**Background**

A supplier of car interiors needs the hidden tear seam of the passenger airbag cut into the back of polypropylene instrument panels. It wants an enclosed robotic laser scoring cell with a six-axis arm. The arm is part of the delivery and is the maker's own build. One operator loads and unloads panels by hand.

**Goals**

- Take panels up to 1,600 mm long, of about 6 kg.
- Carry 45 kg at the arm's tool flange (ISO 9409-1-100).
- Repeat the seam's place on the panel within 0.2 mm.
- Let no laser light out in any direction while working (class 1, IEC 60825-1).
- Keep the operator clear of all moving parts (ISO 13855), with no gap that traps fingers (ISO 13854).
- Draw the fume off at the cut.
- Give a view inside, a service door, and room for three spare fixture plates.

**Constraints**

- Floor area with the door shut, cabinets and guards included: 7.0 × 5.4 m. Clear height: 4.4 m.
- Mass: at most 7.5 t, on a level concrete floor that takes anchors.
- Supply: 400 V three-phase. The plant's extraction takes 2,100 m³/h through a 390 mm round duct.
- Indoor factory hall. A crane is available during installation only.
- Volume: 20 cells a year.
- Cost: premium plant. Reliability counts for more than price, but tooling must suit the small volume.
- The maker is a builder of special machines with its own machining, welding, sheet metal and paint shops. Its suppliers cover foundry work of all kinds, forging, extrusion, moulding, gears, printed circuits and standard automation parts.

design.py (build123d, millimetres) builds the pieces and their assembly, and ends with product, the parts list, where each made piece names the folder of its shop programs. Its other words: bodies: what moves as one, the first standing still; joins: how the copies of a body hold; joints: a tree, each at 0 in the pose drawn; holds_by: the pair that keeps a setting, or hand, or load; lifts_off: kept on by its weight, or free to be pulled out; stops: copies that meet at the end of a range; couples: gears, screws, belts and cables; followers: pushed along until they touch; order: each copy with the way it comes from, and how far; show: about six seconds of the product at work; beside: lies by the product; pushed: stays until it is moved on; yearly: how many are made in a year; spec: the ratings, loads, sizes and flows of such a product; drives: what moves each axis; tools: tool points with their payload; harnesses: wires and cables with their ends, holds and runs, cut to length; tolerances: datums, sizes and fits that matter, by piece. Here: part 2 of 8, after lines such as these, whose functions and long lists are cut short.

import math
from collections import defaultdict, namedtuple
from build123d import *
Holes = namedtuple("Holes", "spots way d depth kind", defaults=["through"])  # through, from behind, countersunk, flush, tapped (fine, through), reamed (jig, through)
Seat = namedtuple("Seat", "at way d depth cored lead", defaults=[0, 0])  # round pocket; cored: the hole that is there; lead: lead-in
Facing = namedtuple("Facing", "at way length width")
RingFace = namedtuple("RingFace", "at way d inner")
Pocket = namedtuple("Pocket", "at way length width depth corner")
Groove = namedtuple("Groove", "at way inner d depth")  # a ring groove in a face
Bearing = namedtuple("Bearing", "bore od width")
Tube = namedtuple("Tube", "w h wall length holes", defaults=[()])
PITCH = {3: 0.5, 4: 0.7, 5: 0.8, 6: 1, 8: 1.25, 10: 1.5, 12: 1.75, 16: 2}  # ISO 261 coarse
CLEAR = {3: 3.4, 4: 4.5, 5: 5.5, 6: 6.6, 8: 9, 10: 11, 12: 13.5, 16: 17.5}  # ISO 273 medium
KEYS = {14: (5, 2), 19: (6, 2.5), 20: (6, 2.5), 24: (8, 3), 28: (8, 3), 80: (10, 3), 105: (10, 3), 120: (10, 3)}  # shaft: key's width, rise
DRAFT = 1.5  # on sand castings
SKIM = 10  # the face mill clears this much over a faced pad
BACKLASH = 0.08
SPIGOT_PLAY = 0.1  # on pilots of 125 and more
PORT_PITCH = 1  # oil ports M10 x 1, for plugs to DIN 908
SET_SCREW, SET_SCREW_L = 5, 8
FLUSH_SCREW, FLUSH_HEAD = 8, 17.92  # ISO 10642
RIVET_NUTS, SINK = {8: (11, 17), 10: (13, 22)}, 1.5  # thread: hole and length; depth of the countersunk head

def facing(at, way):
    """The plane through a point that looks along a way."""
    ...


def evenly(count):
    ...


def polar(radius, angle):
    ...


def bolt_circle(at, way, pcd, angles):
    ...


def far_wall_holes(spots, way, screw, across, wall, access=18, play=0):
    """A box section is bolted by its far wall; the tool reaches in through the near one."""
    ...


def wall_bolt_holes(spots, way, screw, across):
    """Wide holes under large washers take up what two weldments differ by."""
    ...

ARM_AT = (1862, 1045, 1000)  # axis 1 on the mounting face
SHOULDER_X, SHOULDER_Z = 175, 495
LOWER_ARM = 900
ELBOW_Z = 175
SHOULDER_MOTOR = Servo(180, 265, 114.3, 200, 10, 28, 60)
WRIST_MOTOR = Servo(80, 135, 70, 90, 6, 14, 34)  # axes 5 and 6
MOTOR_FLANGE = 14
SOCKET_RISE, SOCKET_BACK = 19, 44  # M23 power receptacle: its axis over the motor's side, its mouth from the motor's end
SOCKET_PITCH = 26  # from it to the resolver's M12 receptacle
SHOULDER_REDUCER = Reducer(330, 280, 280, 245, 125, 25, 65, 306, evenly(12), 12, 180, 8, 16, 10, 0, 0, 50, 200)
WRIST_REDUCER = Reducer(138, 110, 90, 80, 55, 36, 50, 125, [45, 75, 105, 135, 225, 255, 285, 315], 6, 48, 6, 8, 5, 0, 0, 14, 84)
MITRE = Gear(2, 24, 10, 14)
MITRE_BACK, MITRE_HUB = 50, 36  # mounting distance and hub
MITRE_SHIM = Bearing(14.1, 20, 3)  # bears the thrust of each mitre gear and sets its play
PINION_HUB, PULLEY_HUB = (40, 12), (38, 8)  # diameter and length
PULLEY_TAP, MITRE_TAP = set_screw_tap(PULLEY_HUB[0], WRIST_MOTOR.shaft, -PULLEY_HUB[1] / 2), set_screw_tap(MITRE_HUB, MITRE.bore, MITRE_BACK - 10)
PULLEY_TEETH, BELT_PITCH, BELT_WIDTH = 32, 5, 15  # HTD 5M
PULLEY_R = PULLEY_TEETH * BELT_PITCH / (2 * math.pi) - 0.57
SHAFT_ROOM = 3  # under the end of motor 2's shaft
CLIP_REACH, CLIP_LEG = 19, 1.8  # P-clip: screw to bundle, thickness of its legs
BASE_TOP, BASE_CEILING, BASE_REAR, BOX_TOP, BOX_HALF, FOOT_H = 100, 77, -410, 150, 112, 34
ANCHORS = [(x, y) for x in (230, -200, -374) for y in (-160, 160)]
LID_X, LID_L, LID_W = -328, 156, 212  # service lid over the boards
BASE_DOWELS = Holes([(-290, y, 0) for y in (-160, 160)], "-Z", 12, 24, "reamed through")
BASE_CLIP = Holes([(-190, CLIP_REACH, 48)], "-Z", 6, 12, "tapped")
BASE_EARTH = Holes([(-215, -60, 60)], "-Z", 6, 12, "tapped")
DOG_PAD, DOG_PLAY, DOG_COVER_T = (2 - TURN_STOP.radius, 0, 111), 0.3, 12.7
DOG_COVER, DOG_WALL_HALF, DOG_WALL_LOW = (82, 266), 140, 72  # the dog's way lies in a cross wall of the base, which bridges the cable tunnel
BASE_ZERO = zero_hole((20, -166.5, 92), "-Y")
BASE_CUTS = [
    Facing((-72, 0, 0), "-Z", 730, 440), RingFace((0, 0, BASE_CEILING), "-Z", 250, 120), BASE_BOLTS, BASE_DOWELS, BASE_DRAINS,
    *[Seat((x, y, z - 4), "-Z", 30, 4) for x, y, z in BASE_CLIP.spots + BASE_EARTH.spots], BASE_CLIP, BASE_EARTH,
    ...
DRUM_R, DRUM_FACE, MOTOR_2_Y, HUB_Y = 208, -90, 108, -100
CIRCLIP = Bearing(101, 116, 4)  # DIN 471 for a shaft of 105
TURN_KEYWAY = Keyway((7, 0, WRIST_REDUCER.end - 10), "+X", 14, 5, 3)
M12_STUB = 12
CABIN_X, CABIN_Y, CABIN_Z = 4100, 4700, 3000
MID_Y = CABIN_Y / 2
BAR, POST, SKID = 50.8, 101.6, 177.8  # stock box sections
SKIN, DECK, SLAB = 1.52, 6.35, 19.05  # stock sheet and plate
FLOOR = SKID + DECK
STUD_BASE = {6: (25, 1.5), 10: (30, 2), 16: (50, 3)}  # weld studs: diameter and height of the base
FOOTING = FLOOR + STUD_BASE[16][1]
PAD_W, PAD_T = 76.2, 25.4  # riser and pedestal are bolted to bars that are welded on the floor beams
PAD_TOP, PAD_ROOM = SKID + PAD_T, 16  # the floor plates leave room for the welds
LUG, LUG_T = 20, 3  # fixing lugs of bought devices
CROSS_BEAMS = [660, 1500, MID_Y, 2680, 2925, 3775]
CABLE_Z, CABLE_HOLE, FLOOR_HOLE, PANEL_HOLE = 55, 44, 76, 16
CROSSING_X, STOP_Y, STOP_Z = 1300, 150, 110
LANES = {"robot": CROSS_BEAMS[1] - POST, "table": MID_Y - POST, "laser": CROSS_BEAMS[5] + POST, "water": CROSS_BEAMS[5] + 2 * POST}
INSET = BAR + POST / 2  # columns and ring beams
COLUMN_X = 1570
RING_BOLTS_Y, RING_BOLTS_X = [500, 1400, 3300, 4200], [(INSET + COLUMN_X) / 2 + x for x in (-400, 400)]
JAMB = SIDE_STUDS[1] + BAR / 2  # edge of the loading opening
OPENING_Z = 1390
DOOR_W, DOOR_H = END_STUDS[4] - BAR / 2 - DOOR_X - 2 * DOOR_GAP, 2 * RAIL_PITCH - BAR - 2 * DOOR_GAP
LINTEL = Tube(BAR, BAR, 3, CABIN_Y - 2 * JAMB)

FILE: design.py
SIDE_RING = Tube(POST, POST, 3, CABIN_Y - 2 * (BAR + POST), wall_bolt_holes([(POST / 2, -BAR / 2, y - BAR - POST) for y in RING_BOLTS_Y], "+X", 8, POST))
END_RING = Tube(POST, POST, 3, COLUMN_X - INSET - POST, wall_bolt_holes([(POST / 2, BAR / 2, x - BAR - POST) for x in RING_BOLTS_X], "+X", 8, POST))
TIE_BEAM = Tube(BAR, POST, 3, CABIN_X - INSET - COLUMN_X - POST)
DOOR_STILE, DOOR_BAR, DOOR_RAIL = Tube(BAR, BAR, 2, DOOR_H - 2 * BAR), Tube(BAR, BAR, 2, DOOR_W), Tube(BAR, BAR, 2, (DOOR_W - 4 * BAR) / 3)
WINDOW_X, WINDOW_Z, WINDOW, WINDOW_RIM = 1177, 1688, 470, 30
WINDOW_SPOTS = [(u * (WINDOW + WINDOW_RIM) / 2, v * (WINDOW + WINDOW_RIM) / 2) for u in (-1, 1) for v in (-1, 1)]
PANE_T, WALL_BUTTON_Z, WING_BUTTON_Z = 6, 1260, 1480

# Guard wings
GUARD, WING_X, WING_Y, WING_RETURN, WING_TOP, WING_FOOT = 44.45, -1505, 28, 915, 1920, 60
WING_POSTS = [-SKIN - STUD_BASE[10][1] - GUARD / 2, -200, -200 - GUARD, WING_X]
WING_RAILS = [180, (180 + WING_TOP - GUARD / 2) / 2, WING_TOP - GUARD / 2]  # the lying curtain, on the lowest, looks over the trays and under the turning wall
INFILL_H, INFILL_T = WING_RAILS[1] - WING_RAILS[0] - GUARD, 2.28
WING_POST = Tube(GUARD, GUARD, 3, WING_TOP - WING_FOOT)
INFILL_OUT = GUARD / 2 - 2 * WING_POST.wall - INFILL_T
KNOB_AT = (-1225, 1200)
WALL_POST = Tube(GUARD, GUARD, 3, WING_TOP - 150, far_wall_holes([(-GUARD / 2, 0, z) for z in (400, 1400)], "-X", 10, GUARD, 3, 24))
NARROW_RAIL = Tube(GUARD, GUARD, 3, WING_POSTS[0] - WING_POSTS[1] - GUARD)
WING_RAIL = Tube(GUARD, GUARD, 3, WING_POSTS[2] - WING_X - GUARD)
RETURN_RAIL = Tube(GUARD, GUARD, 3, WING_RETURN - WING_Y - 2 * GUARD)
ENTRY_CURTAIN_Z, POST_EYES_Z = 600, (130, 1860)  # the standing curtain's beams reach from 300 to 900 (ISO 13855)
SENSOR_BAR = Tube(25.4, 25.4, 2, 170)

# Robot riser
RISER, RISER_FOOT, RISER_T, RISER_TOP = 400, (880, 990), 9.53, 30
RISER_STOCK = 31.75  # the top is faced and drilled once the riser is welded
RISER_H = ARM_AT[2] - RISER_TOP - PAD_TOP - RISER_STOCK
RISER_ROW = (-390, -130, 130, 390)
RISER_SPOTS = [(x, y - ARM_AT[1]) for x in RISER_ROW for y in CROSS_BEAMS[:2]]  # each row stands over the middle of a cross beam
RISER_PAD = Tube(PAD_W, PAD_T, 0, RISER_FOOT[0], [Holes([(0, PAD_T / 2, RISER_FOOT[0] / 2 + x) for x in RISER_ROW], "+Y", 16, PAD_T, "tapped through")])
RISER_FACES = [*[Facing((-69, y, RISER_TOP), "+Z", 750, 190) for y in (-145, 145)], *[Facing((x, 0, RISER_TOP), "+Z", 180, 190) for x in (-440, 210)]]
RISER_TOOLING = Holes([(x, y, RISER_STOCK) for x in (-320, 90) for y in (-25, 25)], "+Z", CLEAR[8], RISER_STOCK)  # in the raw island under the base
RISER_HOLES = [Holes([(x, y, RISER_TOP) for x, y in ANCHORS], "+Z", 16, RISER_TOP, "tapped through"),
               Holes([(x, y, RISER_TOP) for x, y, _ in BASE_DOWELS.spots], "+Z", 12, RISER_TOP, "reamed through")]

# Laser
LASER_X, LASER_FRONT, LASER_SPLIT, LASER_BACK, LASER_Z = 2135, 2728, 3385, 4545, 2280
PEDESTAL_Y, PEDESTAL_W, PEDESTAL_L = 4185, 540, 750
PEDESTAL_H = LASER_Z - PAD_TOP - 2 * SLAB
PEDESTAL_ROW, BEARERS_X, PEDESTAL_PAD_L = (-350, 350), (LASER_X - 315, LASER_X + 315), 760
PEDESTAL_SPOTS = [(x - LASER_X, y) for x in BEARERS_X for y in PEDESTAL_ROW]
PEDESTAL_PAD = Tube(PAD_W, PAD_T, 0, PEDESTAL_PAD_L, [Holes([(0, -PAD_T / 2, PEDESTAL_PAD_L / 2 + y) for y in PEDESTAL_ROW], "-Y", 16, PAD_T, "tapped through")])
BEARER_Y = CROSS_BEAMS[5] + BAR  # a beam lies under each of the pedestal's pads
BEARER = Tube(POST, SKID, 4.76, CABIN_Y - POST - BEARER_Y,
              [Holes([(POST / 2, SKID / 2 - CABLE_Z, LANES[lane] - BEARER_Y) for lane in ("laser", "water")], "+X", CABLE_HOLE, POST)])
WELL, WELL_Y = (400, 300), 4000  # leads and hoses rise into the pedestal here
SERVICE_HOLE, SERVICE_RIM, SERVICE_Z = (420, 300), 30, (480, 1930)  # hand holes in the side that faces the door
SERVICE_SPOTS = [(u * (SERVICE_HOLE[0] + SERVICE_RIM) / 2, v * (SERVICE_HOLE[1] + SERVICE_RIM) / 2) for u in (-1, 1) for v in (-1, 1)]
SERVICE_TAPS = Holes([(PEDESTAL_L / 2 + x, z - PAD_TOP - SLAB + y, DECK) for z in SERVICE_Z for x, y in SERVICE_SPOTS], "+Z", 6, DECK, "tapped through")
SOURCE_PORTS_Y, LAMP_LEAD = 4470, (4230, 2040)

# Lugs for the site's M16 ground anchors hold the beams down beside the pads and at the cabin's corners: x, y, the way that the lug points
ANCHOR_LUG, ANCHOR_AT = (90, 100, SLAB), (50, 50)
ANCHOR_HOLE = Holes([(*ANCHOR_AT, SLAB)], "+Z", 20, SLAB)
GROUND_ANCHORS = {
    **{f"Cross beam-{k}": [(ARM_AT[0] + x, y + BAR, 90) for x in RISER_ROW[::3]] for k, y in enumerate(CROSS_BEAMS[:2], 1)},
    "Bearer-1": [(BEARERS_X[0] - BAR, y, 180) for y in (3900, 4520)], "Bearer-2": [(BEARERS_X[1] + BAR, y, 0) for y in (4100, 4520)],
    "Side beam-1": [(POST, y, 0) for y in (450, 4400)], "Cable beam-1": [(CABIN_X - POST, y, 180) for y in (450, 4400)],
}

# Laser housing
HOOD_HALF, HOOD_SHOULDER, HOOD_CROWN, HOOD_H, HOOD_T, NOSE_LEAN = 255, 160, 175, 495, 1.9, 9
FOCUS_Y, BEAM_H = 2960, 130
BENCH_SPOTS = [(x, PEDESTAL_Y - LASER_FRONT + y) for x in (-215, 215) for y in (-300, 300)]
SOURCE, SHUTTER, LASER_HEAD = (300, 1040, 250), (150, 130, 200), (150, 150, 210)
SOURCE_HOLE = 7  # ISO 273 coarse, for the M6 in its far-apart feet
DEPTH_SENSOR = (150, 110, 190)  # looks down the beam's axis and ends each pulse train at the set depth
OPTICS = {"Laser source": (SOURCE, 4020), "Laser shutter": (SHUTTER, 3380), "Depth sensor": (DEPTH_SENSOR, 3170), "Laser head": (LASER_HEAD, FOCUS_Y)}
OPTIC_SOCKET, BENCH_DROP = ((SHUTTER[0] / 2 + M12_STUB, 0, 150), "+X"), (224, 3850)  # the leads of shutter and sensor go down the pedestal
HOOD_BOX, FAN_AT, FAN_BORE = (300, 470, 45), (-85, 2885), 100
BENCH_BORE, HEAD_SPACER = 90, (LUG, LASER_HEAD[1], 6.35)  # the purge air passes under the head, between its spacers, into the bore
PURGE_SLEEVE = Bearing(90.25, 95.25, 80)  # and is led down round the lens barrel
LAMP_BRACKET = (135, 54, 9.53)
HOOD_SCREWS = [2850, 3280, 3500, 4480]
RIB_X, RIB_START = 188, 40  # two ribs carry the plate's overhang
BENCH_RIB = Tube(SLAB, 76.2, 0, 1740, [Holes([(0, -76.2 / 2, z) for z in range(30, 1740, 280)], "-Y", CLEAR[8], 76.2)])
BENCH_HOLES = [
    Holes([(u * RIB_X, RIB_START + z, SLAB) for u in (-1, 1) for _, _, z in BENCH_RIB.holes[0].spots], "+Z", 8, SLAB, "tapped through"),
    Holes([(u * (size[0] + LUG) / 2, y - LASER_FRONT + v * size[1] / 3, SLAB) for size, y in OPTICS.values() for u in (-1, 1) for v in (-1, 1)], "+Z", 6, SLAB,
          "tapped through"),
    *[Holes([(u * (HOOD_HALF - HOOD_T), y - LASER_FRONT, 10) for y in HOOD_SCREWS], way, 5, 12, "tapped") for u, way in ((-1, "-X"), (1, "+X"))],
]
PEDESTAL_TAPS = Holes([(x, y + LASER_FRONT - PEDESTAL_Y, SLAB) for x, y in BENCH_SPOTS], "+Z", 12, SLAB, "tapped through")

DROPS = {"robot": (970, 1150), "stop": (WINDOW_X, STOP_Y), "table": (470, 2245)}  # cable holes in the floor

# Extraction: the outlet goes on to the plant's fan and filter
DUCT_X, DUCT_W, DUCT_H, DUCT_TOP, DUCT_T = 378, 384, 250, 2940, 1.21
DUCT_START, DUCT_L, FLANGE_T, FLANGE_RIM = 165, 1893, 3.04, 22
DUCT_Z = DUCT_TOP - DUCT_H / 2
THROAT_R, BEND_LEAD = 70, 20
BEND_START = DUCT_START + 2 * DUCT_L + 4 * FLANGE_T
BEND_REACH = DUCT_W / 2 + THROAT_R + BEND_LEAD
STACK_X, STACK_D, BRANCH_D, TEE_Z, DAMPER_Z, OUTLET_Z, OUTLET_R, BRANCH_R = 1198, 390, 315, 2630, 3000, 3310, 430, 300
TRANSITION_L = 215
BRANCH_RUN = 310
BRANCH_MOUTH = (STACK_X + BRANCH_R + BRANCH_RUN, BEND_START + BEND_REACH, TEE_Z - BRANCH_R)
# A flat duct leads from the branch through the pedestal to a hood round the nozzle. It takes half of the plant's 2100 m3/h, which is 20 m/s in the
# branch's cap and over 0.5 m/s at the cut
PIPE_X, PIPE_Z = LASER_X - 25, LASER_Z - SLAB - POST / 2
NOZZLE_HOOD, NOZZLE_HOOD_Y = (236, 180, 160), FOCUS_Y + 104  # width, depth, height; its back
SUCTION_PIPE = Tube(203.2, POST, 2, BRANCH_MOUTH[1] - NOZZLE_HOOD_Y - HOOD_T)
SUCTION_STUB = SUCTION_PIPE._replace(length=PIPE_X - BRANCH_MOUTH[0] - DUCT_T)
PIPE_BORE = (SUCTION_PIPE.w - 2 * SUCTION_PIPE.wall, SUCTION_PIPE.h - 2 * SUCTION_PIPE.wall)
INTAKE_SLOT = (120, 12)  # ten of these take the other half, from the cabin
FLANGE_SPOTS = [(u * (DUCT_W + FLANGE_RIM) / 2, v * (DUCT_H + FLANGE_RIM) / 2) for u in (-1, 1) for v in (-1, 1)]
HANGER_RODS = [DUCT_X - DUCT_W / 2 - 14, DUCT_X + DUCT_W / 2 + 40]
HANGER_START = 158
DUCT_ARM = Tube(38.1, BAR, 3, 614, [Holes([(0, BAR / 2, x - BAR) for x in HANGER_RODS], "+Y", CLEAR[10], BAR)])
HANGER_BAR = Tube(41.275, 41.275, 2, 490, far_wall_holes([(0, 41.275 / 2, x - HANGER_START) for x in HANGER_RODS], "+Y", 10, 41.275, 2, 24))
DUCT_RAIL = Tube(BAR, BAR, 2, 3570)

# Yellow beam and fixture rack
GANTRY_TOP, GANTRY_X, GANTRY_Y, GANTRY_START, GANTRY_END = 2200, 3994, 4490, 200, 2740
CONDUITS_X, CONDUITS_Y, CONDUIT_SUNK = -20, (2280, 2450), 10  # the junction box's conduits open into the beam
GANTRY_EXIT = 4330  # the leads for the door's devices leave its underside
GANTRY_SIDE = Tube(POST, POST, 4.76, GANTRY_Y + POST / 2 - GANTRY_START,
                   [Holes([(CONDUITS_X, POST / 2, y - GANTRY_START) for y in CONDUITS_Y], "+Y", IN, 4.76),
                    Holes([(0, POST / 2, GANTRY_EXIT - GANTRY_START)], "+Y", CABLE_HOLE, 4.76)])
GANTRY_BACK = Tube(POST, POST, 4.76, GANTRY_X - POST / 2 - GANTRY_END)
GANTRY_POST = Tube(POST, POST, 4.76, GANTRY_TOP - POST - FOOTING - 12.7)
GANTRY_STUDS, GANTRY_POSTS_Y = [(-20, -78), (-20, 78)], (330, 3360)
GANTRY_SHOE, GANTRY_T = (-62, -8, 300), 4.76  # a channel round each post's foot: its ends and its height
RACK_X, RACK_Y, SHELVES, RACK_HALF = 3620, 1200, [502, 902, 1302], 640  # the arms pass outside the screws under a fixture's nests
RACK_PEG = 75  # stands in a round opening of the spare fixture plate, which can't slide off
RACK_POST, RACK_ARM = Tube(BAR, BAR, 3, 1190), Tube(BAR, BAR, 3, 700)

# Turning wall and fixture, about the table's axis
TABLE_AT = (BAR / 2, MID_Y)
LEAF_GAP, BRUSH_W = 40, 12  # the wall passes all fixed edges with room for fingers (ISO 13854); strip brushes shut that gap to light
LEAF_HALF, LEAF_LOW, LEAF_TOP, NOTCH_HALF, TABLE_TOP = MID_Y - JAMB - LEAF_GAP, SKID + LEAF_GAP, OPENING_Z - LEAF_GAP, 520, 430
CENTRE_LEAF = 265
TABLE_Z = FLOOR + SLAB
TABLE_H = TABLE_TOP - SLAB - TABLE_Z
TABLE_D, TABLE_FOOT, TABLE_BED = 340, (370, 20), 400
TABLE_BORE, READER_HOLE, READER_LEAD_X = 130, 24, -45  # the reader's lead hangs through the hollow table
APRON_Z, FILLER_T = TABLE_TOP - SLAB, 9.53
FILLER_END, FILLER_TOP = NOTCH_HALF - LEAF_GAP, APRON_Z - LEAF_GAP
BRUSHES = {"Lintel brush": LINTEL.length, "Edge brush": LEAF_TOP - LEAF_LOW, "Sill brush": LEAF_HALF + LEAF_GAP - NOTCH_HALF,
           "Notch brush": FILLER_TOP - SKID, "Apron brush": NOTCH_HALF - TABLE_D / 2 - 0.5}
TABLE_SPOTS = [(x, y) for x in (-160, 160) for y in (-160, 160)]
BED_TAPS = Holes([(x, y, SLAB) for x, y in TABLE_SPOTS], "+Z", 12, SLAB, "tapped through")
DIAL_TAPS = Holes(bolt_circle((0, 0, TABLE_H), "+Z", 240, [30, 150, 210, 330]), "+Z", 12, 24)
LEAF_HEAD = Tube(BAR, BAR, 3, 2 * LEAF_HALF)
LEAF_STILE = Tube(BAR, BAR, 3, LEAF_TOP - BAR - LEAF_LOW)
LEAF_SILL = Tube(BAR, BAR, 3, LEAF_HALF - NOTCH_HALF - 2 * BAR)
LEAF_BRIDGE = Tube(BAR, BAR, 4.76, 2 * NOTCH_HALF)
LEAF_POST, LEAF_POST_Y = Tube(BAR, BAR, 2, LEAF_TOP - TABLE_TOP - 2 * BAR), 250  # behind the leaves' seams
TABLE_HALF = 235
LEAF_APRON = Tube(12.7, SLAB, 0, NOTCH_HALF - TABLE_HALF)  # carries the table plate's lower face on to the stiles
LEAF_HANDLE = (1230, 615)
OUTRIGGER = Tube(POST, 76.2, 4.76, 660)
OUTRIGGER_Y = 170
REST_Z = TABLE_TOP + OUTRIGGER.h
FIXTURE_Z, FIXTURE_T, NEST_H = REST_Z + SLAB, 6.35, 44.45
PART_Z = FIXTURE_Z + FIXTURE_T + NEST_H
LOCATORS = [(-560, -130), (-560, 130)]
GUIDE_PIN, GUIDE_BUSH = (16, 70), Bearing(16.2, 24, 36)  # one round and one diamond pin
PIN_NOSE, DIAMOND_LAND = (10, 28), 4  # the tapered noses find bushes that are 3 mm off; the diamond allows 0.5 mm of pitch error each way
SPARS_X, SPAR_H = (-681, -439), 38.1  # a welded frame of box sections stiffens the plate
FIXTURE_SPAR = Tube(SPAR_H, SPAR_H, 3, 1540)
FIXTURE_BRIDGE = Tube(SPAR_H, SPAR_H, 0, SPARS_X[1] - SPARS_X[0] - SPAR_H,
                      [Holes([(0, SPAR_H / 2, LOCATORS[0][0] - SPARS_X[0] - SPAR_H / 2)], "+Y", GUIDE_BUSH.od, SPAR_H, "reamed through")])
REST_HOLES = Holes([(x, y, SLAB) for x, y in LOCATORS], "+Z", 16, SLAB, "reamed through")
BEAM_WINDOW = (-660, -460, 230, 490)  # the beam reaches the back of the airbag's flap through it
CLAMPS = [(-318, -560, 180), (-318, 560, 180), (-872, -330, 0), (-790, 130, 0)]  # x, y, the way that the finger points
CLAMP, NEST_REACH, FIXTURE_READER = (44, 44, 36), 62, (100, 70, 90)
UPRIGHT_AT, UPRIGHT_H = (-810, -80), 78  # carries the changer's tool side, which faces the arm once the wall has turned
UPRIGHT_TAPS = Holes(bolt_circle((0, 0, SLAB), "+Z", 100, evenly(4)), "+Z", 8, SLAB, "tapped through")
FIXTURE_STRUT = Tube(SPAR_H, SPAR_H, 3, SPARS_X[0] - SPAR_H / 2 - UPRIGHT_AT[0])
NEST_PIN = NEST_REACH + 15  # two nests have a pin, for a hole and a slot in the panel's tabs
NEST = Tube(BAR, NEST_H, 0, 110, [Holes([(0, -NEST_H / 2, z) for z in (12, 98)], "-Y", 6, 21, "tapped"),
                                  Holes([(NEST_PIN - NEST_REACH, NEST_H / 2, 55)], "+Y", 8, 12, "jig reamed")])
CLAMP_PLACES = [Pos(x, y) * Rot(0, 0, turn - 90) for x, y, turn in CLAMPS]
NEST_BOLTS = Holes([(place * Pos(x, NEST_REACH)).position for place in CLAMP_PLACES for x in (-43, 43)], "-Z", CLEAR[6], FIXTURE_T, "from behind")
BUSH_BORES = Holes([(x, y, FIXTURE_T) for x, y in LOCATORS], "+Z", GUIDE_BUSH.od, FIXTURE_T, "reamed through")  # in line with the bridges', after welding
FIXTURE_HOLES = [
    Holes([(place * Pos(u * (CLAMP[0] + LUG) / 2, 0, FIXTURE_T)).position for place in CLAMP_PLACES for u in (-1, 1)], "+Z", 6, FIXTURE_T, "tapped through"),
    NEST_BOLTS,
]
DASH_ROWS = [(-1020, -420, 80), (-1015, -388, 160), (-880, -380, 185), (-815, -376, 185), (-815, -374, 170), (-795, -372, 155), (-745, -370, 148),
             (-732, -370, 145), (-735, -372, 145), (-750, -374, 145), (-820, -378, 142), (-1005, -386, 130), (-1020, -415, 80)]  # rear edge, front edge, height
DASH_L = 1600
TRAY, TRAY_X, TRAY_Y = (380, 560, 150), -635, 680

# Bought devices: length between the lugs, width, height
DISPLAY, BUTTON_BOX, OPERATOR_PANEL, KEY_BAR = (560, 400, 36), (130, 170, 60), (540, 520, 30), (300, 70, 50)
JUNCTION_BOX, TERMINAL_BOX, LAMP, LIGHT_CURTAIN = (350, 390, 200), (110, 100, 70), (60, 46, 590), (620, 30, 36)
PHOTO_EYE, AREA_SCANNER, CAMERA, LIGHT_STRIP = (44, 36, 50), (100, 240, 44), (70, 60, 110), (280, 30, 45)
TOWER_BASE, PURGE_FAN, GAUGE = (54, 54, 130), (120, 120, 270), (104, 104, 150)
WALL_SWITCH, SWITCH_TARGET, SWITCH_Y, SWITCH_GAP = (30, 88, 45), (30, 88, 20), 380, 10  # a coded switch reads a target at each of the wall's two stands
SAFETY_MODULE, MODULE_AT = (220, 60, 30), (2430, 70)  # on the floor beam under the table
MODULE_SOCKETS = [((x, 0, SAFETY_MODULE[2] + M12_STUB), "+Z") for x in range(-90, 91, 30)]  # the bus, and three for each wing
FIELD_MODULE, BAY_MODULE_AT, WALL_MODULE_AT = (280, 60, 30), (2585, 130), (2380, 2440)  # over the safety module, and inside the loading wall
FIELD_SOCKETS = [((x, 0, FIELD_MODULE[2] + M12_STUB), "+Z") for x in range(-120, 121, 30)]
DOOR_BUTTON_Y, SEARCH_BUTTON_Y, SEARCH_BUTTON_Z = 4480, 4200, 1300  # outside by the door's handle, and inside behind the pedestal
DOOR_LOCK, LOCK_ARMATURE = (140, 36, 45), (140, 40, 60)
LOCK_AT = (CABIN_X - BAR - POST, CABIN_Y - STUD_BASE[6][1] - LOCK_ARMATURE[2] - DOOR_LOCK[1] / 2, 1110)  # on the column behind the door's free edge
JUNCTION_Y, JUNCTION_Z, JUNCTION_LID = 2305, 1375, 20
CONDUIT_DEPTH = CABIN_X - STUD_BASE[6][1] - GANTRY_X - CONDUITS_X
JUNCTION_SOCKETS = [((-35, 72, CONDUIT_DEPTH), "+Y"), *[((x, 8, CONDUIT_DEPTH), "-Y") for x in (-25, 55, 85, 115, 145)]]  # of the bus node inside
JUNCTION_TAPS = Holes([(u * 163, v * 183, JUNCTION_BOX[2] - JUNCTION_LID) for u in (-1, 1) for v in (-1, 1)], "+Z", 5, 12)
CONDUIT = Bearing(22.2, IN, GANTRY_TOP - POST + CONDUIT_SUNK - JUNCTION_Z - JUNCTION_BOX[1] / 2)
FLOOR_STRIP, WALL_STRIP = Tube(38.1, 38.1, 2, 1600), Tube(25.4, 25.4, 2, 570)
PLINTH_H, PLINTH_WAY, PLINTH_EXIT = 400, (350, 280), (30, 250)  # the way from plinth to plinth, deep and high; a hole in the last one's end
STOP_CABLE, CORDSET = 5.7, 4
STUCK_CLIPS = {"Cord clip": CORDSET, "Cable clip": STOP_CABLE, "Twin clip": 8, "Bundle clip": 11, "Loom clip": 15}
CABINETS = {  # y, width, depth, height
    "Laser supply": (3590, 640, 485, 2000), "Scoring controller": (2950, 440, 435, 2000), "Mains cabinet": (2470, 380, 465, 2100),
    "Control cabinet": (1280, 1150, 660, 2100),
}
PORTS = {  # touch-proof sockets hang from the cabinets' floors, behind the plinths' front covers: distance from the wall, y, plug
    "Robot signal": (540, 1340, "M23 9"), "Robot power": (440, 1402, "heavy-duty 24"), "Robot sensor": (540, 1460, "M23 9"),
    "Wall stop": (540, 1540, "M12 4"), "Wing stop": (540, 1600, "M12 4"),
    "Bay bus": (540, 2040, "M12 8"), "Bay safety": (540, 2090, "M12 4"), "Wall switch": (540, 2140, "M12 8"), "Table feedback": (540, 2200, "M23 12"),
    "Table": (540, 2265, "M23 6"), "Cabin bus": (440, 1990, "M12 8"), "Door lock": (440, 2040, "M12 8"), "Door stop": (440, 2090, "M12 8"),
    "Pedestal stop": (440, 2140, "M12 4"), "Interlock out": (360, 2090, "M12 8"), "Trigger out": (360, 2140, "M12 4"),
    "Control mains in": (310, 2345, "M40 5"), "Control mains out": (310, 2570, "M40 5"), "Scoring mains out": (310, 2770, "M23 5"),
    "Scoring mains in": (310, 3030, "M23 5"), "Trigger in": (240, 3070, "M12 4"), "Depth sensor": (310, 3110, "M12 4"), "Purge fan": (310, 3160, "M12 4"),
    "Laser lamp": (310, 3210, "M12 4"), "Gate out": (240, 3260, "M12 4"), "Laser mains out": (310, 3310, "M23 5"),
    "Laser mains in": (310, 3670, "M23 5"), "Gate in": (240, 3730, "M12 4"), "Interlock in": (360, 3760, "M12 8"), "Shutter": (360, 3810, "M12 8"),
    "Laser": (360, 3877, "M40 8"), "Water flow": (360, 3955, "fitting"), "Water return": (360, 4010, "fitting"),
}
PORT_Z = PLINTH_H - 20
SOCKET_D = {"M12": 12, "M23": 23, "M40": 40, "heavy-duty": 40, "fitting": 20}


# ---------------------------------------------------------------- features


def block(x0, x1, y0, y1, z0, z1, mode=Mode.ADD):
    add(Solid.make_box(x1 - x0, y1 - y0, z1 - z0, Plane((x0, y0, z0))), mode=mode)


def rod(d, start, end, plane=Plane.XY):
    return Solid.make_cylinder(d / 2, end - start, plane.offset(start))


def disc(d, start, end, plane=Plane.XY, mode=Mode.ADD):
    add(rod(d, start, end, plane), mode=mode)


def revolved(profile, plane=Plane.XY, blend=0):
    """A profile of (radius, height) turned about the plane's normal; blend rounds its corners."""
    with BuildPart() as body:
        with BuildSketch(Plane.XZ) as half:
            Polygon(*profile, align=None)
            if blend:
                fillet(half.vertices().filter_by(lambda corner: corner.X > 0), blend)
        revolve(axis=Axis.Z)
    return plane * body.part.solid()


def hull(circles, grow=0):
    """The face inside a band drawn round circles (x, y, radius), which are listed anticlockwise."""
    rounds = [(Vector(x, y), r + grow) for x, y, r in circles]
    pairs = list(zip(rounds, rounds[1:] + rounds[:1]))
    normals = [math.degrees(math.atan2((b - a).Y, (b - a).X) - math.acos((ra - rb) / (b - a).length)) for (a, ra), (b, rb) in pairs]
    edges = []
    for k, ((a, ra), (b, rb)) in enumerate(pairs):
        before, after = normals[k - 1], normals[k]
        arc = [a + Vector(polar(ra, angle)) for angle in (before, before + (after - before) % 360 / 2, after)]
        edges += [Edge.make_three_point_arc(*arc), Edge.make_line(arc[2], b + Vector(polar(rb, after)))]
    return Face(Wire(edges))


def oblong(x0, x1, y0, y1, r):
    return [(x0 + r, y0 + r, r), (x1 - r, y0 + r, r), (x1 - r, y1 - r, r), (x0 + r, y1 - r, r)]


def drafted(circles, start, end, plane=Plane.XY, draft=DRAFT, blend=0, grow=0):
    """An outline extruded along the plane's normal; it narrows toward its end, whose edge is rounded by blend."""
    with BuildPart() as body:
        extrude(hull(circles, grow), amount=abs(end - start), taper=draft)
        if blend:
            fillet(body.faces().sort_by(Axis.Z)[-1].edges(), blend)
    solid = body.part.solid()
    return plane.offset(start) * (solid if end > start else solid.mirror(Plane.XY))


def boss(at, way, d, height):
    """A drafted round pad whose top lies at a point."""
    return revolved([(0, -height), (d / 2 + height * 0.06, -height), (d / 2, 0), (0, 0)], facing(at, way))


def drilled_depth(holes):
    """How deep the drill's full diameter goes."""
    return holes.depth + {"tapped": 2 * PITCH.get(holes.d, 0), "reamed": 1, "jig reamed": 0.05}.get(holes.kind, 0)


def thread_pitch(holes):
    return PORT_PITCH if "fine" in holes.kind else PITCH[holes.d] if "tapped" in holes.kind else 0


def drill_size(holes):
    if "reamed" in holes.kind and holes.d > 13:
        return round(math.floor((holes.d - 0.1) * 64 / IN) * IN / 64, 3)
    return round(holes.d - (0.2 if "reamed" in holes.kind else thread_pitch(holes)), 1)


def countersink(holes):
    """The depth of the cone for a rivet nut's head, or for a flush screw's."""
    return {"countersunk": SINK, "flush": (FLUSH_HEAD - holes.d) / 2}.get(holes.kind, 0)


def machine(*cuts):
    """Takes faces, seats, keyways and holes off the piece being built."""
    for cut in cuts:
        if isinstance(cut, Holes):
            r, core, deep = cut.d / 2, drill_size(cut) / 2, drilled_depth(cut)
            tip = [(core, -cut.depth), (core, -deep), (0, -deep - 0.36 * core)] if deep > cut.depth else [(0, -cut.depth)]
            mouth = [(r + sink, 0), (r, -sink)] if (sink := countersink(cut)) else [(r, 0)]
            hole = revolved([(0, 0), *mouth, (r, -cut.depth), *tip])
            add([facing(spot, cut.way) * hole for spot in cut.spots], mode=Mode.SUBTRACT)
            continue
        plane = facing(cut.at, cut.way)
        if isinstance(cut, Seat):
            mouth = [(cut.d / 2 + cut.lead, 0), (cut.d / 2, -cut.lead)] if cut.lead else [(cut.d / 2, 0)]
            tool = revolved([(0, 0), *mouth, (cut.d / 2, -cut.depth), (0, -cut.depth)], plane)
        elif isinstance(cut, RingFace):
            tool = rod(cut.d, 0, SKIM, plane)
        elif isinstance(cut, Groove):
            tool = revolved([(cut.inner / 2, 0), (cut.d / 2, 0), (cut.d / 2, -cut.depth), (cut.inner / 2, -cut.depth)], plane)
        elif isinstance(cut, Pocket):
            tool = drafted(oblong(-cut.width / 2, cut.width / 2, -cut.length / 2, cut.length / 2, cut.corner), -cut.depth, 1, plane, 0)
        elif isinstance(cut, Facing):
            tool = drafted(oblong(-cut.length / 2, cut.length / 2, -cut.width / 2, cut.width / 2, 25), 0, SKIM, plane, 0)
        else:
            ends = [(0, side * (cut.length - cut.width) / 2, cut.width / 2) for side in (-1, 1)]
            tool = drafted(ends, -cut.depth, 1, plane, 0)
        add(tool, mode=Mode.SUBTRACT)


def clearances(spots, screw, t):
    return Holes([(x, y, t) for x, y, *_ in spots], "+Z", CLEAR[screw], t)


def drilled(blank, *patterns):
    with BuildPart() as piece:
        add(blank)
        machine(*patterns)
    return piece.part


def pierce(spots, d, top):
    """Round holes straight through a flat piece."""
    add([rod(d, 0, top, Plane((x, y, 0))) for x, y in spots], mode=Mode.SUBTRACT)


def opening(x, y, length, width, top, corner=20):
    """A rectangle with round corners, straight through a flat piece."""
    extrude(hull(oblong(x - length / 2, x + length / 2, y - width / 2, y + width / 2, corner)), amount=top, dir=(0, 0, 1), mode=Mode.SUBTRACT)


def key_on(shaft, start, end, mode=Mode.ADD):
    """A parallel key on the +X side of a shaft, or its way in a hub (DIN 6885)."""
    width, rise = KEYS[shaft]
    block(shaft / 2 - 2, shaft / 2 + rise + (0.3 if mode == Mode.SUBTRACT else 0), -width / 2, width / 2, start, end, mode)


def flank(gear, teeth, steps=5):
    """(radius, half the tooth's angle) from root to tip of a 20 degree involute."""
    pitch, alpha = gear.module * teeth / 2, math.radians(20)
    base, root, tip = pitch * math.cos(alpha), pitch - 1.25 * gear.module, pitch + gear.module
    half = (math.pi * gear.module / 2 - BACKLASH) / (2 * pitch) + math.tan(alpha) - alpha
    radii = [max(base, root) + (tip - max(base, root)) * k / (steps - 1) for k in range(steps)]
    return [(r, math.degrees(half - math.tan(math.acos(base / r)) + math.acos(base / r))) for r in radii]


def tooth_outline(gear):
    """A spur gear's outline, with a tooth on +X."""
    side, root, step = flank(gear, gear.teeth), gear.module * (gear.teeth / 2 - 1.25), 360 / gear.teeth
    foot, edges = side[0][1], []
    for k in range(gear.teeth):
        up, down = ([Vector(polar(r, k * step + sign * a)) for r, a in side] for sign in (-1, 1))
        gap = [Vector(polar(root, k * step + a)) for a in (foot, step - foot)]
        edges += [Edge.make_spline(up), Edge.make_line(up[-1], down[-1]), Edge.make_spline(down[::-1]), Edge.make_line(*gap)]
        if side[0][0] > root:
            edges += [Edge.make_line(down[0], gap[0]), Edge.make_line(polar(root, k * step - foot), up[0])]
    return Face(Wire(edges))

def gear_blank(gear, hub_d=0, hub=0):
    """The turned profile of a bored gear, with a hub on its upper face if it has one."""
    bore, tip, top = (gear.bore - gear.grip) / 2, gear.module * (gear.teeth / 2 + 1), gear.width + hub
    collar = [(hub_d / 2, gear.width), (hub_d / 2, top)] if hub else []
    return [(bore + 0.5, 0), (tip, 0), (tip, gear.width), *collar, (bore + 0.5, top), (bore, top - 0.5), (bore, 0.5)]


def spur_gear(gear, hub_d=0, hub=0, *taps):
    with BuildPart() as wheel:
        extrude(tooth_outline(gear), amount=gear.width, dir=(0, 0, 1))
        if hub:
            disc(hub_d, gear.width, gear.width + hub)
        blank = gear_blank(gear, hub_d, hub)
        add(revolved([(0, gear.width + hub), *blank[-3:], blank[0], (0, 0)]), mode=Mode.SUBTRACT)
        if gear.bore in KEYS:
            key_on(gear.bore, 0, gear.width + hub, Mode.SUBTRACT)
        machine(*taps)
    return wheel.part


def sawn(tube):
    """A length of box section along Z."""
    with BuildPart() as length:
        with BuildSketch():
            if tube.wall:
                RectangleRounded(tube.w, tube.h, 2 * tube.wall)
                RectangleRounded(tube.w - 2 * tube.wall, tube.h - 2 * tube.wall, tube.wall, mode=Mode.SUBTRACT)
            else:
                Rectangle(tube.w, tube.h)
        extrude(amount=tube.length)
        machine(*tube.holes)
    return length.part


def plate(length, width, t, spots=(), d=0):
    """A rectangle of sheet with one corner at the origin."""
    with BuildPart() as sheet:
        Box(length, width, t, align=Align.MIN)
        if spots:
            pierce(spots, d, t)
    return sheet.part


def shaped_plate(corners, t, spots=(), d=0, blend=0):
    with BuildPart() as sheet:
        with BuildSketch() as outline:
            Polygon(*corners, align=None)
            if blend:
                fillet(outline.vertices(), blend)
        extrude(amount=t, dir=(0, 0, 1))
        if spots:
            pierce(spots, d, t)
    return sheet.part


def folded(line, t, start, end, plane=Plane.XY, radius=0):
    """Sheet bent along a line of corners, the metal to its left; the inner radius is one thickness unless given."""
    points, radius = [Vector(p) for p in line], radius or t
    runs = [(b - a).normalized() for a, b in zip(points, points[1:])]
    lefts = [Vector(-run.Y, run.X) for run in runs]
    edges, ends = [], []
    for side in (0, t):
        last = first = points[0] + lefts[0] * side
        for corner, a, b, na, nb in zip(points[1:], runs, runs[1:], lefts, lefts[1:]):
            reach = radius + t if a.cross(b).Z > 0 else -radius
            centre = corner + (na + nb) * (reach / (1 + na.dot(nb)))
            arc = [centre - n * (reach - side) for n in (na, (na + nb).normalized(), nb)]
            edges += [Edge.make_line(last, arc[0]), Edge.make_three_point_arc(*arc)]
            last = arc[2]
        ends.append((first, points[-1] + lefts[-1] * side))
        edges.append(Edge.make_line(last, ends[-1][1]))
    edges += [Edge.make_line(a, b) for a, b in zip(*ends)]
    return plane.offset(start) * Solid.extrude(Face(Wire(edges)), (0, 0, end - start))


# ---------------------------------------------------------------- standard parts and bought drive units


def make_screw(d, length):
    """ISO 4762."""
    head, key = {3: (5.5, 2.5), 4: (7, 3), 5: (8.5, 4), 6: (10, 5), 8: (13, 6), 10: (16, 8), 12: (18, 10), 16: (24, 14)}[d]
    with BuildPart() as screw:
        disc(head, 0, d)
        disc(d, -length, 0)
        with BuildSketch(Plane.XY.offset(d)):
            RegularPolygon(key / 2, 6, major_radius=False)
        extrude(amount=-0.55 * d, mode=Mode.SUBTRACT)
    return screw.part


def make_washer_screw(washer, length):
    """ISO 10644: an ISO 4762 screw with a captive washer, whose underside lies at z = 0."""
    with BuildPart() as screw:
        with Locations((0, 0, washer.width)):
            add(make_screw(washer.bore, length))
        disc(washer.od, 0, washer.width)
    return screw.part


def make_flush_screw(length):
    """ISO 10642; the head's top lies at z = 0."""
    r, rim = FLUSH_SCREW / 2, FLUSH_HEAD / 2
    with BuildPart() as screw:
        add(revolved([(0, 0), (rim, 0), (r, r - rim), (r, -length), (0, -length)]))
        with BuildSketch():
            RegularPolygon(2.5, 6, major_radius=False)
        extrude(amount=-3, mode=Mode.SUBTRACT)
    return screw.part


def make_button_screw():
    """ISO 7380 M8 x 12."""
    with BuildPart() as screw:
        with BuildSketch(Plane.XZ):
            with BuildLine():
                Polyline((2.9, 4.4), (0, 4.4), (0, -12), (4, -12), (4, 0), (7, 0), (7, 0.7))
                RadiusArc((7, 0.7), (2.9, 4.4), -8)
            make_face()
        revolve(axis=Axis.Z)
        with BuildSketch(Plane.XY.offset(4.4)):
            RegularPolygon(2.5, 6, major_radius=False)
        extrude(amount=-2.6, mode=Mode.SUBTRACT)
    return screw.part


def make_nut(d):
    """ISO 4032."""
    flats, height = {6: (10, 5.2), 10: (16, 8.4), 16: (24, 14.8)}[d]
    with BuildPart() as nut:
        with BuildSketch():
            RegularPolygon(flats / 2, 6, major_radius=False)
            Circle(d / 2, mode=Mode.SUBTRACT)
        extrude(amount=height)
    return nut.part


def make_pin(d, length):
    """ISO 2338."""
    with BuildPart() as pin:
        disc(d, 0, length)
        chamfer(pin.edges().sort_by(Axis.Z)[-1], 0.5)
    return pin.part


def make_stud(d, length):
    """A weld stud; what it holds bears on its base at z = 0."""
    with BuildPart() as stud:
        disc(STUD_BASE[d][0], -STUD_BASE[d][1], 0)
        disc(d, 0, length)
    return stud.part


def make_hanger_rod():
    with BuildPart() as hanger:
        disc(10, -330, 0)
    return hanger.part


def make_key(way, rise):
    with BuildPart() as key:
        with BuildSketch(Plane.XY.offset(-way.depth)):
            SlotOverall(way.length, way.width, rotation=90)
        extrude(amount=way.depth + rise)
    return key.part


def ball_row(bearing, play=0, mode=Mode.ADD):
    """The part of the balls that runs in the inner ring's groove."""
    wall, middle = bearing.od - bearing.bore, bearing.width / 2
    r, deep = bearing.bore / 2 + 0.16 * wall + 0.1, 0.07 * wall + play
    add(revolved([(r, middle - deep), (r, middle + deep), (r - deep, middle)]), mode=mode)


def make_inner_ring(bearing, is_locating=True):
    with BuildPart() as ring:
        disc(bearing.bore + 0.32 * (bearing.od - bearing.bore), 0, bearing.width)
        disc(bearing.bore, 0, bearing.width, mode=Mode.SUBTRACT)
        if is_locating:
            ball_row(bearing, 0.07, Mode.SUBTRACT)
    return ring.part


def make_outer_ring(bearing, is_locating=True):
    """With balls or rollers, cage and shields."""
    wall = bearing.od - bearing.bore
    with BuildPart() as ring:
        disc(bearing.od, 0, bearing.width)
        disc(bearing.bore + 0.32 * wall + 0.1, 0, bearing.width, mode=Mode.SUBTRACT)
        if is_locating:
            ball_row(bearing)
        for z in (0, bearing.width - 0.3):
            disc(bearing.od - 0.3 * wall, z, z + 0.3, mode=Mode.SUBTRACT)
    return ring.part


def make_seal(seal):
    lip, rim, w = seal.bore / 2, seal.od / 2, seal.width
    with BuildPart() as ring:
        add(revolved([(lip + 1, 0), (rim, 0), (rim, w), (rim - 2, w), (rim - 2, 2), (lip + 3, 2), (lip + 3, w - 2), (lip, w - 2), (lip, w - 4)]))
    return ring.part


def make_end_cap(cap):
    """A rubber-coated cup; its shut face lies on z = 0."""
    rim, w = cap.od / 2, cap.width
    with BuildPart() as cup:
        add(revolved([(0, 0), (rim, 0), (rim, w - 0.5), (rim - 0.5, w), (rim - 2, w), (rim - 2, 2), (0, 2)]))
    return cup.part


def make_circlip():
    with BuildPart() as clip:
        disc(CIRCLIP.od, 0, CIRCLIP.width)
        disc(CIRCLIP.bore, 0, CIRCLIP.width, mode=Mode.SUBTRACT)
        block(-CIRCLIP.od, 0, -4, 4, 0, CIRCLIP.width, Mode.SUBTRACT)
    return clip.part


def make_o_ring(ring):
    with BuildPart() as seal:
        Torus((ring.bore + ring.cord) / 2, ring.cord / 2)
    return seal.part


def make_set_screw():
    """ISO 4026."""
    r = SET_SCREW / 2
    with BuildPart() as screw:
        add(revolved([(0, -SET_SCREW_L), (r - 0.6, -SET_SCREW_L), (r, 0.6 - SET_SCREW_L), (r, 0), (0, 0)]))
        with BuildSketch():
            RegularPolygon(1.25, 6, major_radius=False)
        extrude(amount=-2.5, mode=Mode.SUBTRACT)
    return screw.part


def make_rivet_nut(d):
    """Countersunk; drawn before its neck is folded behind the wall"""
    hole, length = RIVET_NUTS[d]
    with BuildPart() as nut:
        add(revolved([(d / 2, -length), (hole / 2, -length), (hole / 2, -SINK), (hole / 2 + SINK, 0), (d / 2 + 0.5, 0), (d / 2 + 0.5, d - length),
                      (d / 2, d - length)]))
    return nut.part


def make_sleeve(sleeve, stretch=0):
    with BuildPart() as ring:
        disc(sleeve.od, 0, sleeve.width)
        disc(sleeve.bore - stretch, 0, sleeve.width, mode=Mode.SUBTRACT)
    return ring.part


def make_oil_plug():
    """DIN 908 M10 x 1, with its copper ring."""
    with BuildPart() as plug:
        disc(14, 0, 4)
        disc(10, -7, 0)
        with BuildSketch(Plane.XY.offset(4)):
            RegularPolygon(2.5, 6, major_radius=False)
        extrude(amount=-5, mode=Mode.SUBTRACT)
    return plug.part


def make_bush(hole, bore, wall):
    """Lines a cable hole through a wall, which lies below z = 0."""
    r, rim, barb = hole / 2, hole / 2 + min(2.5, hole / 16), hole / 2 + min(2.5, hole / 36)
    with BuildPart() as bush:
        add(revolved([(bore / 2, -wall - 2), (r, -wall - 2), (barb, -wall - 0.8), (barb, -wall), (r, -wall), (r, 0), (rim, 0), (rim, 2), (bore / 2, 2)]))
    return bush.part


def make_clip_post(length):
    with BuildPart() as post:
        with BuildSketch():
            RegularPolygon(5, 6, major_radius=False)
        extrude(amount=length)
        disc(6, -8, 0)
        disc(6, length - 12, length, mode=Mode.SUBTRACT)
    return post.part


def clip_eye(d):
    return Vector(-CLIP_REACH, 0, d / 2 + 2.3)


def make_clip(d):
    """Rubber-lined P-clip: the screw at the origin, the bundle along Y."""
    with BuildPart() as clip:
        block(-CLIP_REACH, 7, -7.5, 7.5, 0, CLIP_LEG)
        disc(d + 4.4, -7.5, 7.5, facing(clip_eye(d), "+Y"))
        disc(d, -7.5, 7.5, facing(clip_eye(d), "+Y"), Mode.SUBTRACT)
        pierce([(0, 0)], 6.4, CLIP_LEG)
    return clip.part


def stuck_eye(d):
    return 0, 0, d / 2 + 3


def make_cable_clip(d):
    with BuildPart() as clip:
        block(-12, 12, -12, 12, 0, 2)
        disc(d + 3, -6, 6, facing(stuck_eye(d), "+Y"))
        disc(d, -6, 6, facing(stuck_eye(d), "+Y"), Mode.SUBTRACT)
    return clip.part


def rotor_profile(motor, gap=0):
    """Shaft, magnet drum, brake disc and resolver, front to back."""
    shaft, long, profile = motor.shaft / 2 + gap / 10, motor.length, []
    for radius, front, back in ((0.27, 0.14, 0.58), (0.34, 0.68, 0.72), (0.17, 0.84, 0.92)):
        r, a, b = radius * motor.side + gap, -front * long + gap, -back * long - gap
        profile += [(shaft, a), (r, a), (r, b), (shaft, b)]
    return [(0, motor.reach), (shaft - 0.5, motor.reach), (shaft, motor.reach - 0.5), *profile[:-1], (0, profile[-1][1])]


def motor_sockets(motor):
    """The mouths of a motor's power and resolver receptacles, and the way that they look."""
    if motor == WRIST_MOTOR:
        return Vector(0, -18, -motor.length - 8), Vector(0, -2, -motor.length - 8), "-Z"
    power = Vector(motor.side / 2 + SOCKET_RISE, 0, SOCKET_BACK - motor.length)
    return power, power + Vector(0, SOCKET_PITCH, 0), "+Z"


def make_stator(motor):
    """The flange's face lies on z = 0, the shaft points up."""
    power, resolver, way = motor_sockets(motor)
    with BuildPart() as stator:
        with BuildSketch():
            RectangleRounded(motor.side, motor.side, 0.1 * motor.side)
        extrude(amount=-MOTOR_FLANGE)
        for flats, front, back in ((motor.side - 3, 0, 0.76), (motor.side - 8, 0.76, 0.775), (motor.side - 3, 0.775, 1)):
            with BuildSketch(Plane.XY.offset(-front * motor.length)) as barrel:
                RegularPolygon(flats / 2, 8, major_radius=False, rotation=22.5)
                fillet(barrel.vertices(), 12)
            extrude(amount=(front - back) * motor.length)
        chamfer(stator.faces().sort_by(Axis.Z)[0].edges(), 0.05 * motor.side)
        disc(motor.pilot - 0.04, 0, 3.5)
        add(revolved(rotor_profile(motor, 0.5)), mode=Mode.SUBTRACT)
        machine(motor_bolts(motor))
        if way == "+Z":
            block(motor.side / 2 - 3, power.X, -12, 12, power.Z - 34, power.Z - 14)
            block(motor.side / 2 + 4, power.X + 9, 0, resolver.Y + 9, power.Z - 34, power.Z - 14)
            disc(26, -34, 0, facing(power, way))
            m12_sockets((resolver, way))
        else:
            block(-12, 12, power.Y - 7, resolver.Y + 6, power.Z, -motor.length)
    return stator.part


def motor_bolts(motor):
    return Holes(bolt_circle((0, 0, -MOTOR_FLANGE), "-Z", motor.pcd, evenly(4)), "-Z", CLEAR[motor.screw], MOTOR_FLANGE)


def make_rotor(motor):
    with BuildPart() as rotor:
        add(revolved(rotor_profile(motor)))
        key_on(motor.shaft, motor.reach - 26, motor.reach - 6)
    return rotor.part


def case_bolts(unit, way="-Z"):
    at = (0, 0, unit.front if way == "-Z" else unit.back)
    return Holes(bolt_circle(at, way, unit.pcd, unit.angles), way, CLEAR[unit.screw], unit.back - unit.front)


def output_taps(unit):
    return Holes(bolt_circle((0, 0, 0), "-Z", unit.out_pcd, evenly(unit.out_count)), "-Z", unit.out_screw, 2 * unit.out_screw)


def races(unit, gap=0):
    """The outside of a reducer's carrier with the two rows of its main bearing."""
    r, row = unit.out / 2 + gap, unit.length / 14
    return [point for z in (0.3 * unit.length, 0.72 * unit.length) for point in ((r, z - row), (r + row, z), (r, z + row))]


def input_race(unit, gap=0, mode=Mode.ADD):
    """The bearing that locates the input in the carrier."""
    r, z, row = unit.sleeve / 2 - 1, 0.72 * unit.length, 5 + gap
    add(revolved([(r, z - row), (r + row, z), (r, z + row)]), mode=mode)


def make_reducer_case(unit):
    """The output's face lies on z = 0, the motor's side is up."""
    nose, bore, eye = 5 if unit == WRIST_REDUCER else 8, unit.out / 2 + 0.05, unit.sleeve / 2 + 0.05
    spigot, rear, flange, top = unit.spigot / 2 - 0.02, (unit.rear - (0.04 if unit == WRIST_REDUCER else SPIGOT_PLAY)) / 2, unit.od / 2, unit.length
    with BuildPart() as case:
        add(revolved([(bore, nose), (spigot - 1, nose), (spigot, nose + 1), (spigot, unit.front), (flange, unit.front), (flange, unit.back), (rear, unit.back),
                      (rear, top - 1), (rear - 1, top), (eye, top), (eye, top - 6), (bore, top - 6), *races(unit, 0.05)[::-1]]))
        machine(case_bolts(unit))
    return case.part


def make_reducer_output(unit, seal=None):
    """The carrier with its diamond pin, which only clocks it; a hollow one has a cable tube on which the housing's seal runs."""
    r, eye, middle = unit.out / 2 - 0.02, unit.sleeve / 2 + 0.05, unit.length / 2
    inside = [(0, middle), (0, 0)]
    if seal:
        inside = [(seal.bore / 2, middle), (seal.bore / 2, unit.tube), (unit.bore / 2 + 1, unit.tube), (unit.bore / 2, unit.tube - 3), (unit.bore / 2, 6),
                  (unit.bore / 2 + 6, 0)]
    with BuildPart() as output:
        add(revolved([(r - 1, 0), (r, 1), *races(unit, -0.02), (r, unit.length - 7), (eye, unit.length - 7), (eye, middle), *inside]))
        machine(output_taps(unit))
        if unit == SHOULDER_REDUCER:
            input_race(unit, 0.07, Mode.SUBTRACT)
        with BuildSketch(Plane((unit.out_pcd / 2, 0, 0))):  # relieved toward and away from the pilot
            Polygon((0.4 * unit.pin, 0), (0, 0.7 * unit.pin), (-0.4 * unit.pin, 0), (0, -0.7 * unit.pin), align=None)
            Circle((unit.pin - 0.02) / 2, mode=Mode.INTERSECT)
        extrude(amount=-unit.pin)
    return output.part


def make_reducer_input(unit, shoulder=0):
    """A keyed sleeve round the cable tube, a keyed shaft, or a socket for the motor's shaft."""
    with BuildPart() as shaft:
        disc(unit.sleeve, unit.length / 2 + 0.2, unit.end)
        if unit.bore:
            disc(unit.sleeve + 10, unit.length + 0.2, unit.length + 4)
            disc(unit.bore + 8, 0, unit.end, mode=Mode.SUBTRACT)
        if shoulder:
            disc(MITRE_SHIM.od, unit.length + 0.2, shoulder)
            machine(TURN_KEYWAY)
        if unit == SHOULDER_REDUCER:
            input_race(unit)
            floor = MOTOR_2_Y - HUB_Y - SHOULDER_MOTOR.reach - SHAFT_ROOM
            disc(SHOULDER_MOTOR.shaft + 0.02, floor, unit.end, mode=Mode.SUBTRACT)
            key_on(SHOULDER_MOTOR.shaft, floor, unit.end, Mode.SUBTRACT)
        elif not shoulder:
            key_on(unit.sleeve, unit.end - 18, unit.end - 2)
    return shaft.part


def make_pulley():
    with BuildPart() as pulley:
        with BuildSketch():
            Circle(PULLEY_R)
            with PolarLocations(PULLEY_R - 0.6, PULLEY_TEETH):
                Circle(1.55, mode=Mode.SUBTRACT)
        extrude(amount=BELT_WIDTH + 5)
        for z in (0, BELT_WIDTH + 3.5):
            disc(2 * PULLEY_R + 4.2, z, z + 1.5)
        disc(PULLEY_HUB[0], -PULLEY_HUB[1], 0)
        disc(WRIST_MOTOR.shaft + 0.02, -PULLEY_HUB[1], BELT_WIDTH + 5, mode=Mode.SUBTRACT)
        key_on(WRIST_MOTOR.shaft, -PULLEY_HUB[1], BELT_WIDTH + 5, Mode.SUBTRACT)
        machine(PULLEY_TAP)
    return pulley.part


def make_belt(motor_x):
    pulleys = [(motor_x, 0, PULLEY_R), (0, 0, PULLEY_R)]
    with BuildPart() as belt:
        extrude(hull(pulleys, 1.8), amount=BELT_WIDTH)
        extrude(hull(pulleys), amount=BELT_WIDTH, mode=Mode.SUBTRACT)
    return belt.part


def make_mitre_gear():
    """Straight bevel gear, the apex of its pitch cone at the origin."""
    pitch, lean = MITRE.module * MITRE.teeth / 2, math.sqrt(0.5)
    cone = pitch / lean
    side = flank(MITRE, MITRE.teeth / lean, 4)
    side = [(cone - 1.25 * MITRE.module, side[0][1]), *side]
    heel = [Vector(*polar(r * lean, k * 360 / MITRE.teeth + sign * a / lean), 2 * pitch - r * lean)
            for k in range(MITRE.teeth) for sign, points in ((-1, side), (1, side[::-1])) for r, a in points]
    toe, root = 1 - MITRE.width / cone, side[0][0] * lean - 1
    with BuildPart() as gear:
        loft([Face(Wire.make_polygon([p * (z / p.Z) for p in heel])) for z in (14, 28)], ruled=True)
        add(revolved([(0, toe * (2 * pitch - root)), (toe * root, toe * (2 * pitch - root)), (toe * 27, toe * 21), (27, 21), (root, 2 * pitch - root),
                      (0, 2 * pitch - root)]), mode=Mode.INTERSECT)
        disc(MITRE_HUB, 25, MITRE_BACK)
        disc(MITRE.bore - MITRE.grip, 0, MITRE_BACK, mode=Mode.SUBTRACT)
        key_on(MITRE.bore, 0, MITRE_BACK, Mode.SUBTRACT)
        machine(MITRE_TAP)
    return gear.part


# ---------------------------------------------------------------- the arm's castings: skin, cores, machined piece

AXIS_2 = facing((SHOULDER_X, 0, SHOULDER_Z), "+Y")
AXIS_3 = facing((0, 0, LOWER_ARM), "+Y")
AXIS_4 = facing((0, 0, ELBOW_Z), "+X")
ALONG_X, ALONG_Y = facing((0, 0, 0), "+X"), facing((0, 0, 0), "+Y")


def base_skin():
    with BuildPart() as skin:
        add(revolved([(0, -3), (196, -3), (195, 16), (172, 24), (166, BASE_TOP + 8), (0, BASE_TOP + 8)]))
        add(drafted(oblong(BASE_REAR - 2, -60, -194, 194, 34), -3, 15, blend=3))  # rear sole
        add(drafted(oblong(BASE_REAR - 6, -242, -BOX_HALF - 2, BOX_HALF + 2, 18), -3, BOX_TOP + 3))  # connector box
        add(drafted(oblong(-270, -100, -104, 104, 20), -3, 98, blend=10))  # cable tunnel
        add(drafted(oblong(-250, -152, -DOG_WALL_HALF, DOG_WALL_HALF, 12), 0, DOG_PAD[2] + 3))  # cross wall of the stop dog
        for x, y in ANCHORS:
            add(boss((x, y, FOOT_H + 3), "+Z", 62, FOOT_H + 6))
            if x > 0:
                add(drafted([(0.4 * x, 0.4 * y, 75), (x, y, 36)], -3, 18, blend=3))  # front foot and its rib
                add(drafted([(0.5 * x, 0.5 * y, 26), (0.76 * x, 0.76 * y, 26)], 0, 72, draft=14, blend=5))
        for x in (-328, -252):
            add(drafted([(x, -135, 20), (x, 135, 20)], 0, 90, draft=8, blend=5))  # ribs beside the box
        add(drafted(oblong(DOG_PAD[0] - 18, DOG_PAD[0] + 18, -118, 118, 12), DOG_PAD[2] + 4, DOG_PAD[2] - 24, draft=3), mode=Mode.SUBTRACT)  # the dog's way, as cast
    return skin.part


def base_cores():
    with BuildPart() as core:
        add(revolved([(0, -35), (154, -35), (158, -3), (154, BASE_CEILING - 3), (64, BASE_CEILING - 3), (60, 140), (0, 140)]))
        room = oblong(BASE_REAR + 14, -100, -92, 92, 14)  # the cable tunnel stays under the ring that the reducer's screws bear on
        add([drafted(room, -3, -33, draft=5), drafted(room, -3, BASE_CEILING - 3)])
        add(drafted(oblong(BASE_REAR + 12, -254, -102, 102, 12), 20, BOX_TOP - 16))
        add(drafted(oblong(LID_X - 66, LID_X + 66, -88, 88, 10), BOX_TOP - 20, BOX_TOP + 35))
        add(drafted(oblong(-234, -164, 14 - DOG_WALL_HALF, DOG_WALL_HALF - 14, 10), 15, DOG_WALL_LOW + 4))
        block(-246, -160, -DOG_WALL_HALF, DOG_WALL_HALF, DOG_WALL_LOW, BASE_TOP, Mode.SUBTRACT)
        add([boss((x, y, z - 3), "-Z", 24, 32) for x, y, z in BASE_CLIP.spots + BASE_EARTH.spots], mode=Mode.SUBTRACT)
    return [core.part]


def make_base():
    with BuildPart() as base:
        add(base_skin())
        add(base_cores(), mode=Mode.SUBTRACT)
        machine(*BASE_CUTS, BASE_ZERO)
    return base.part
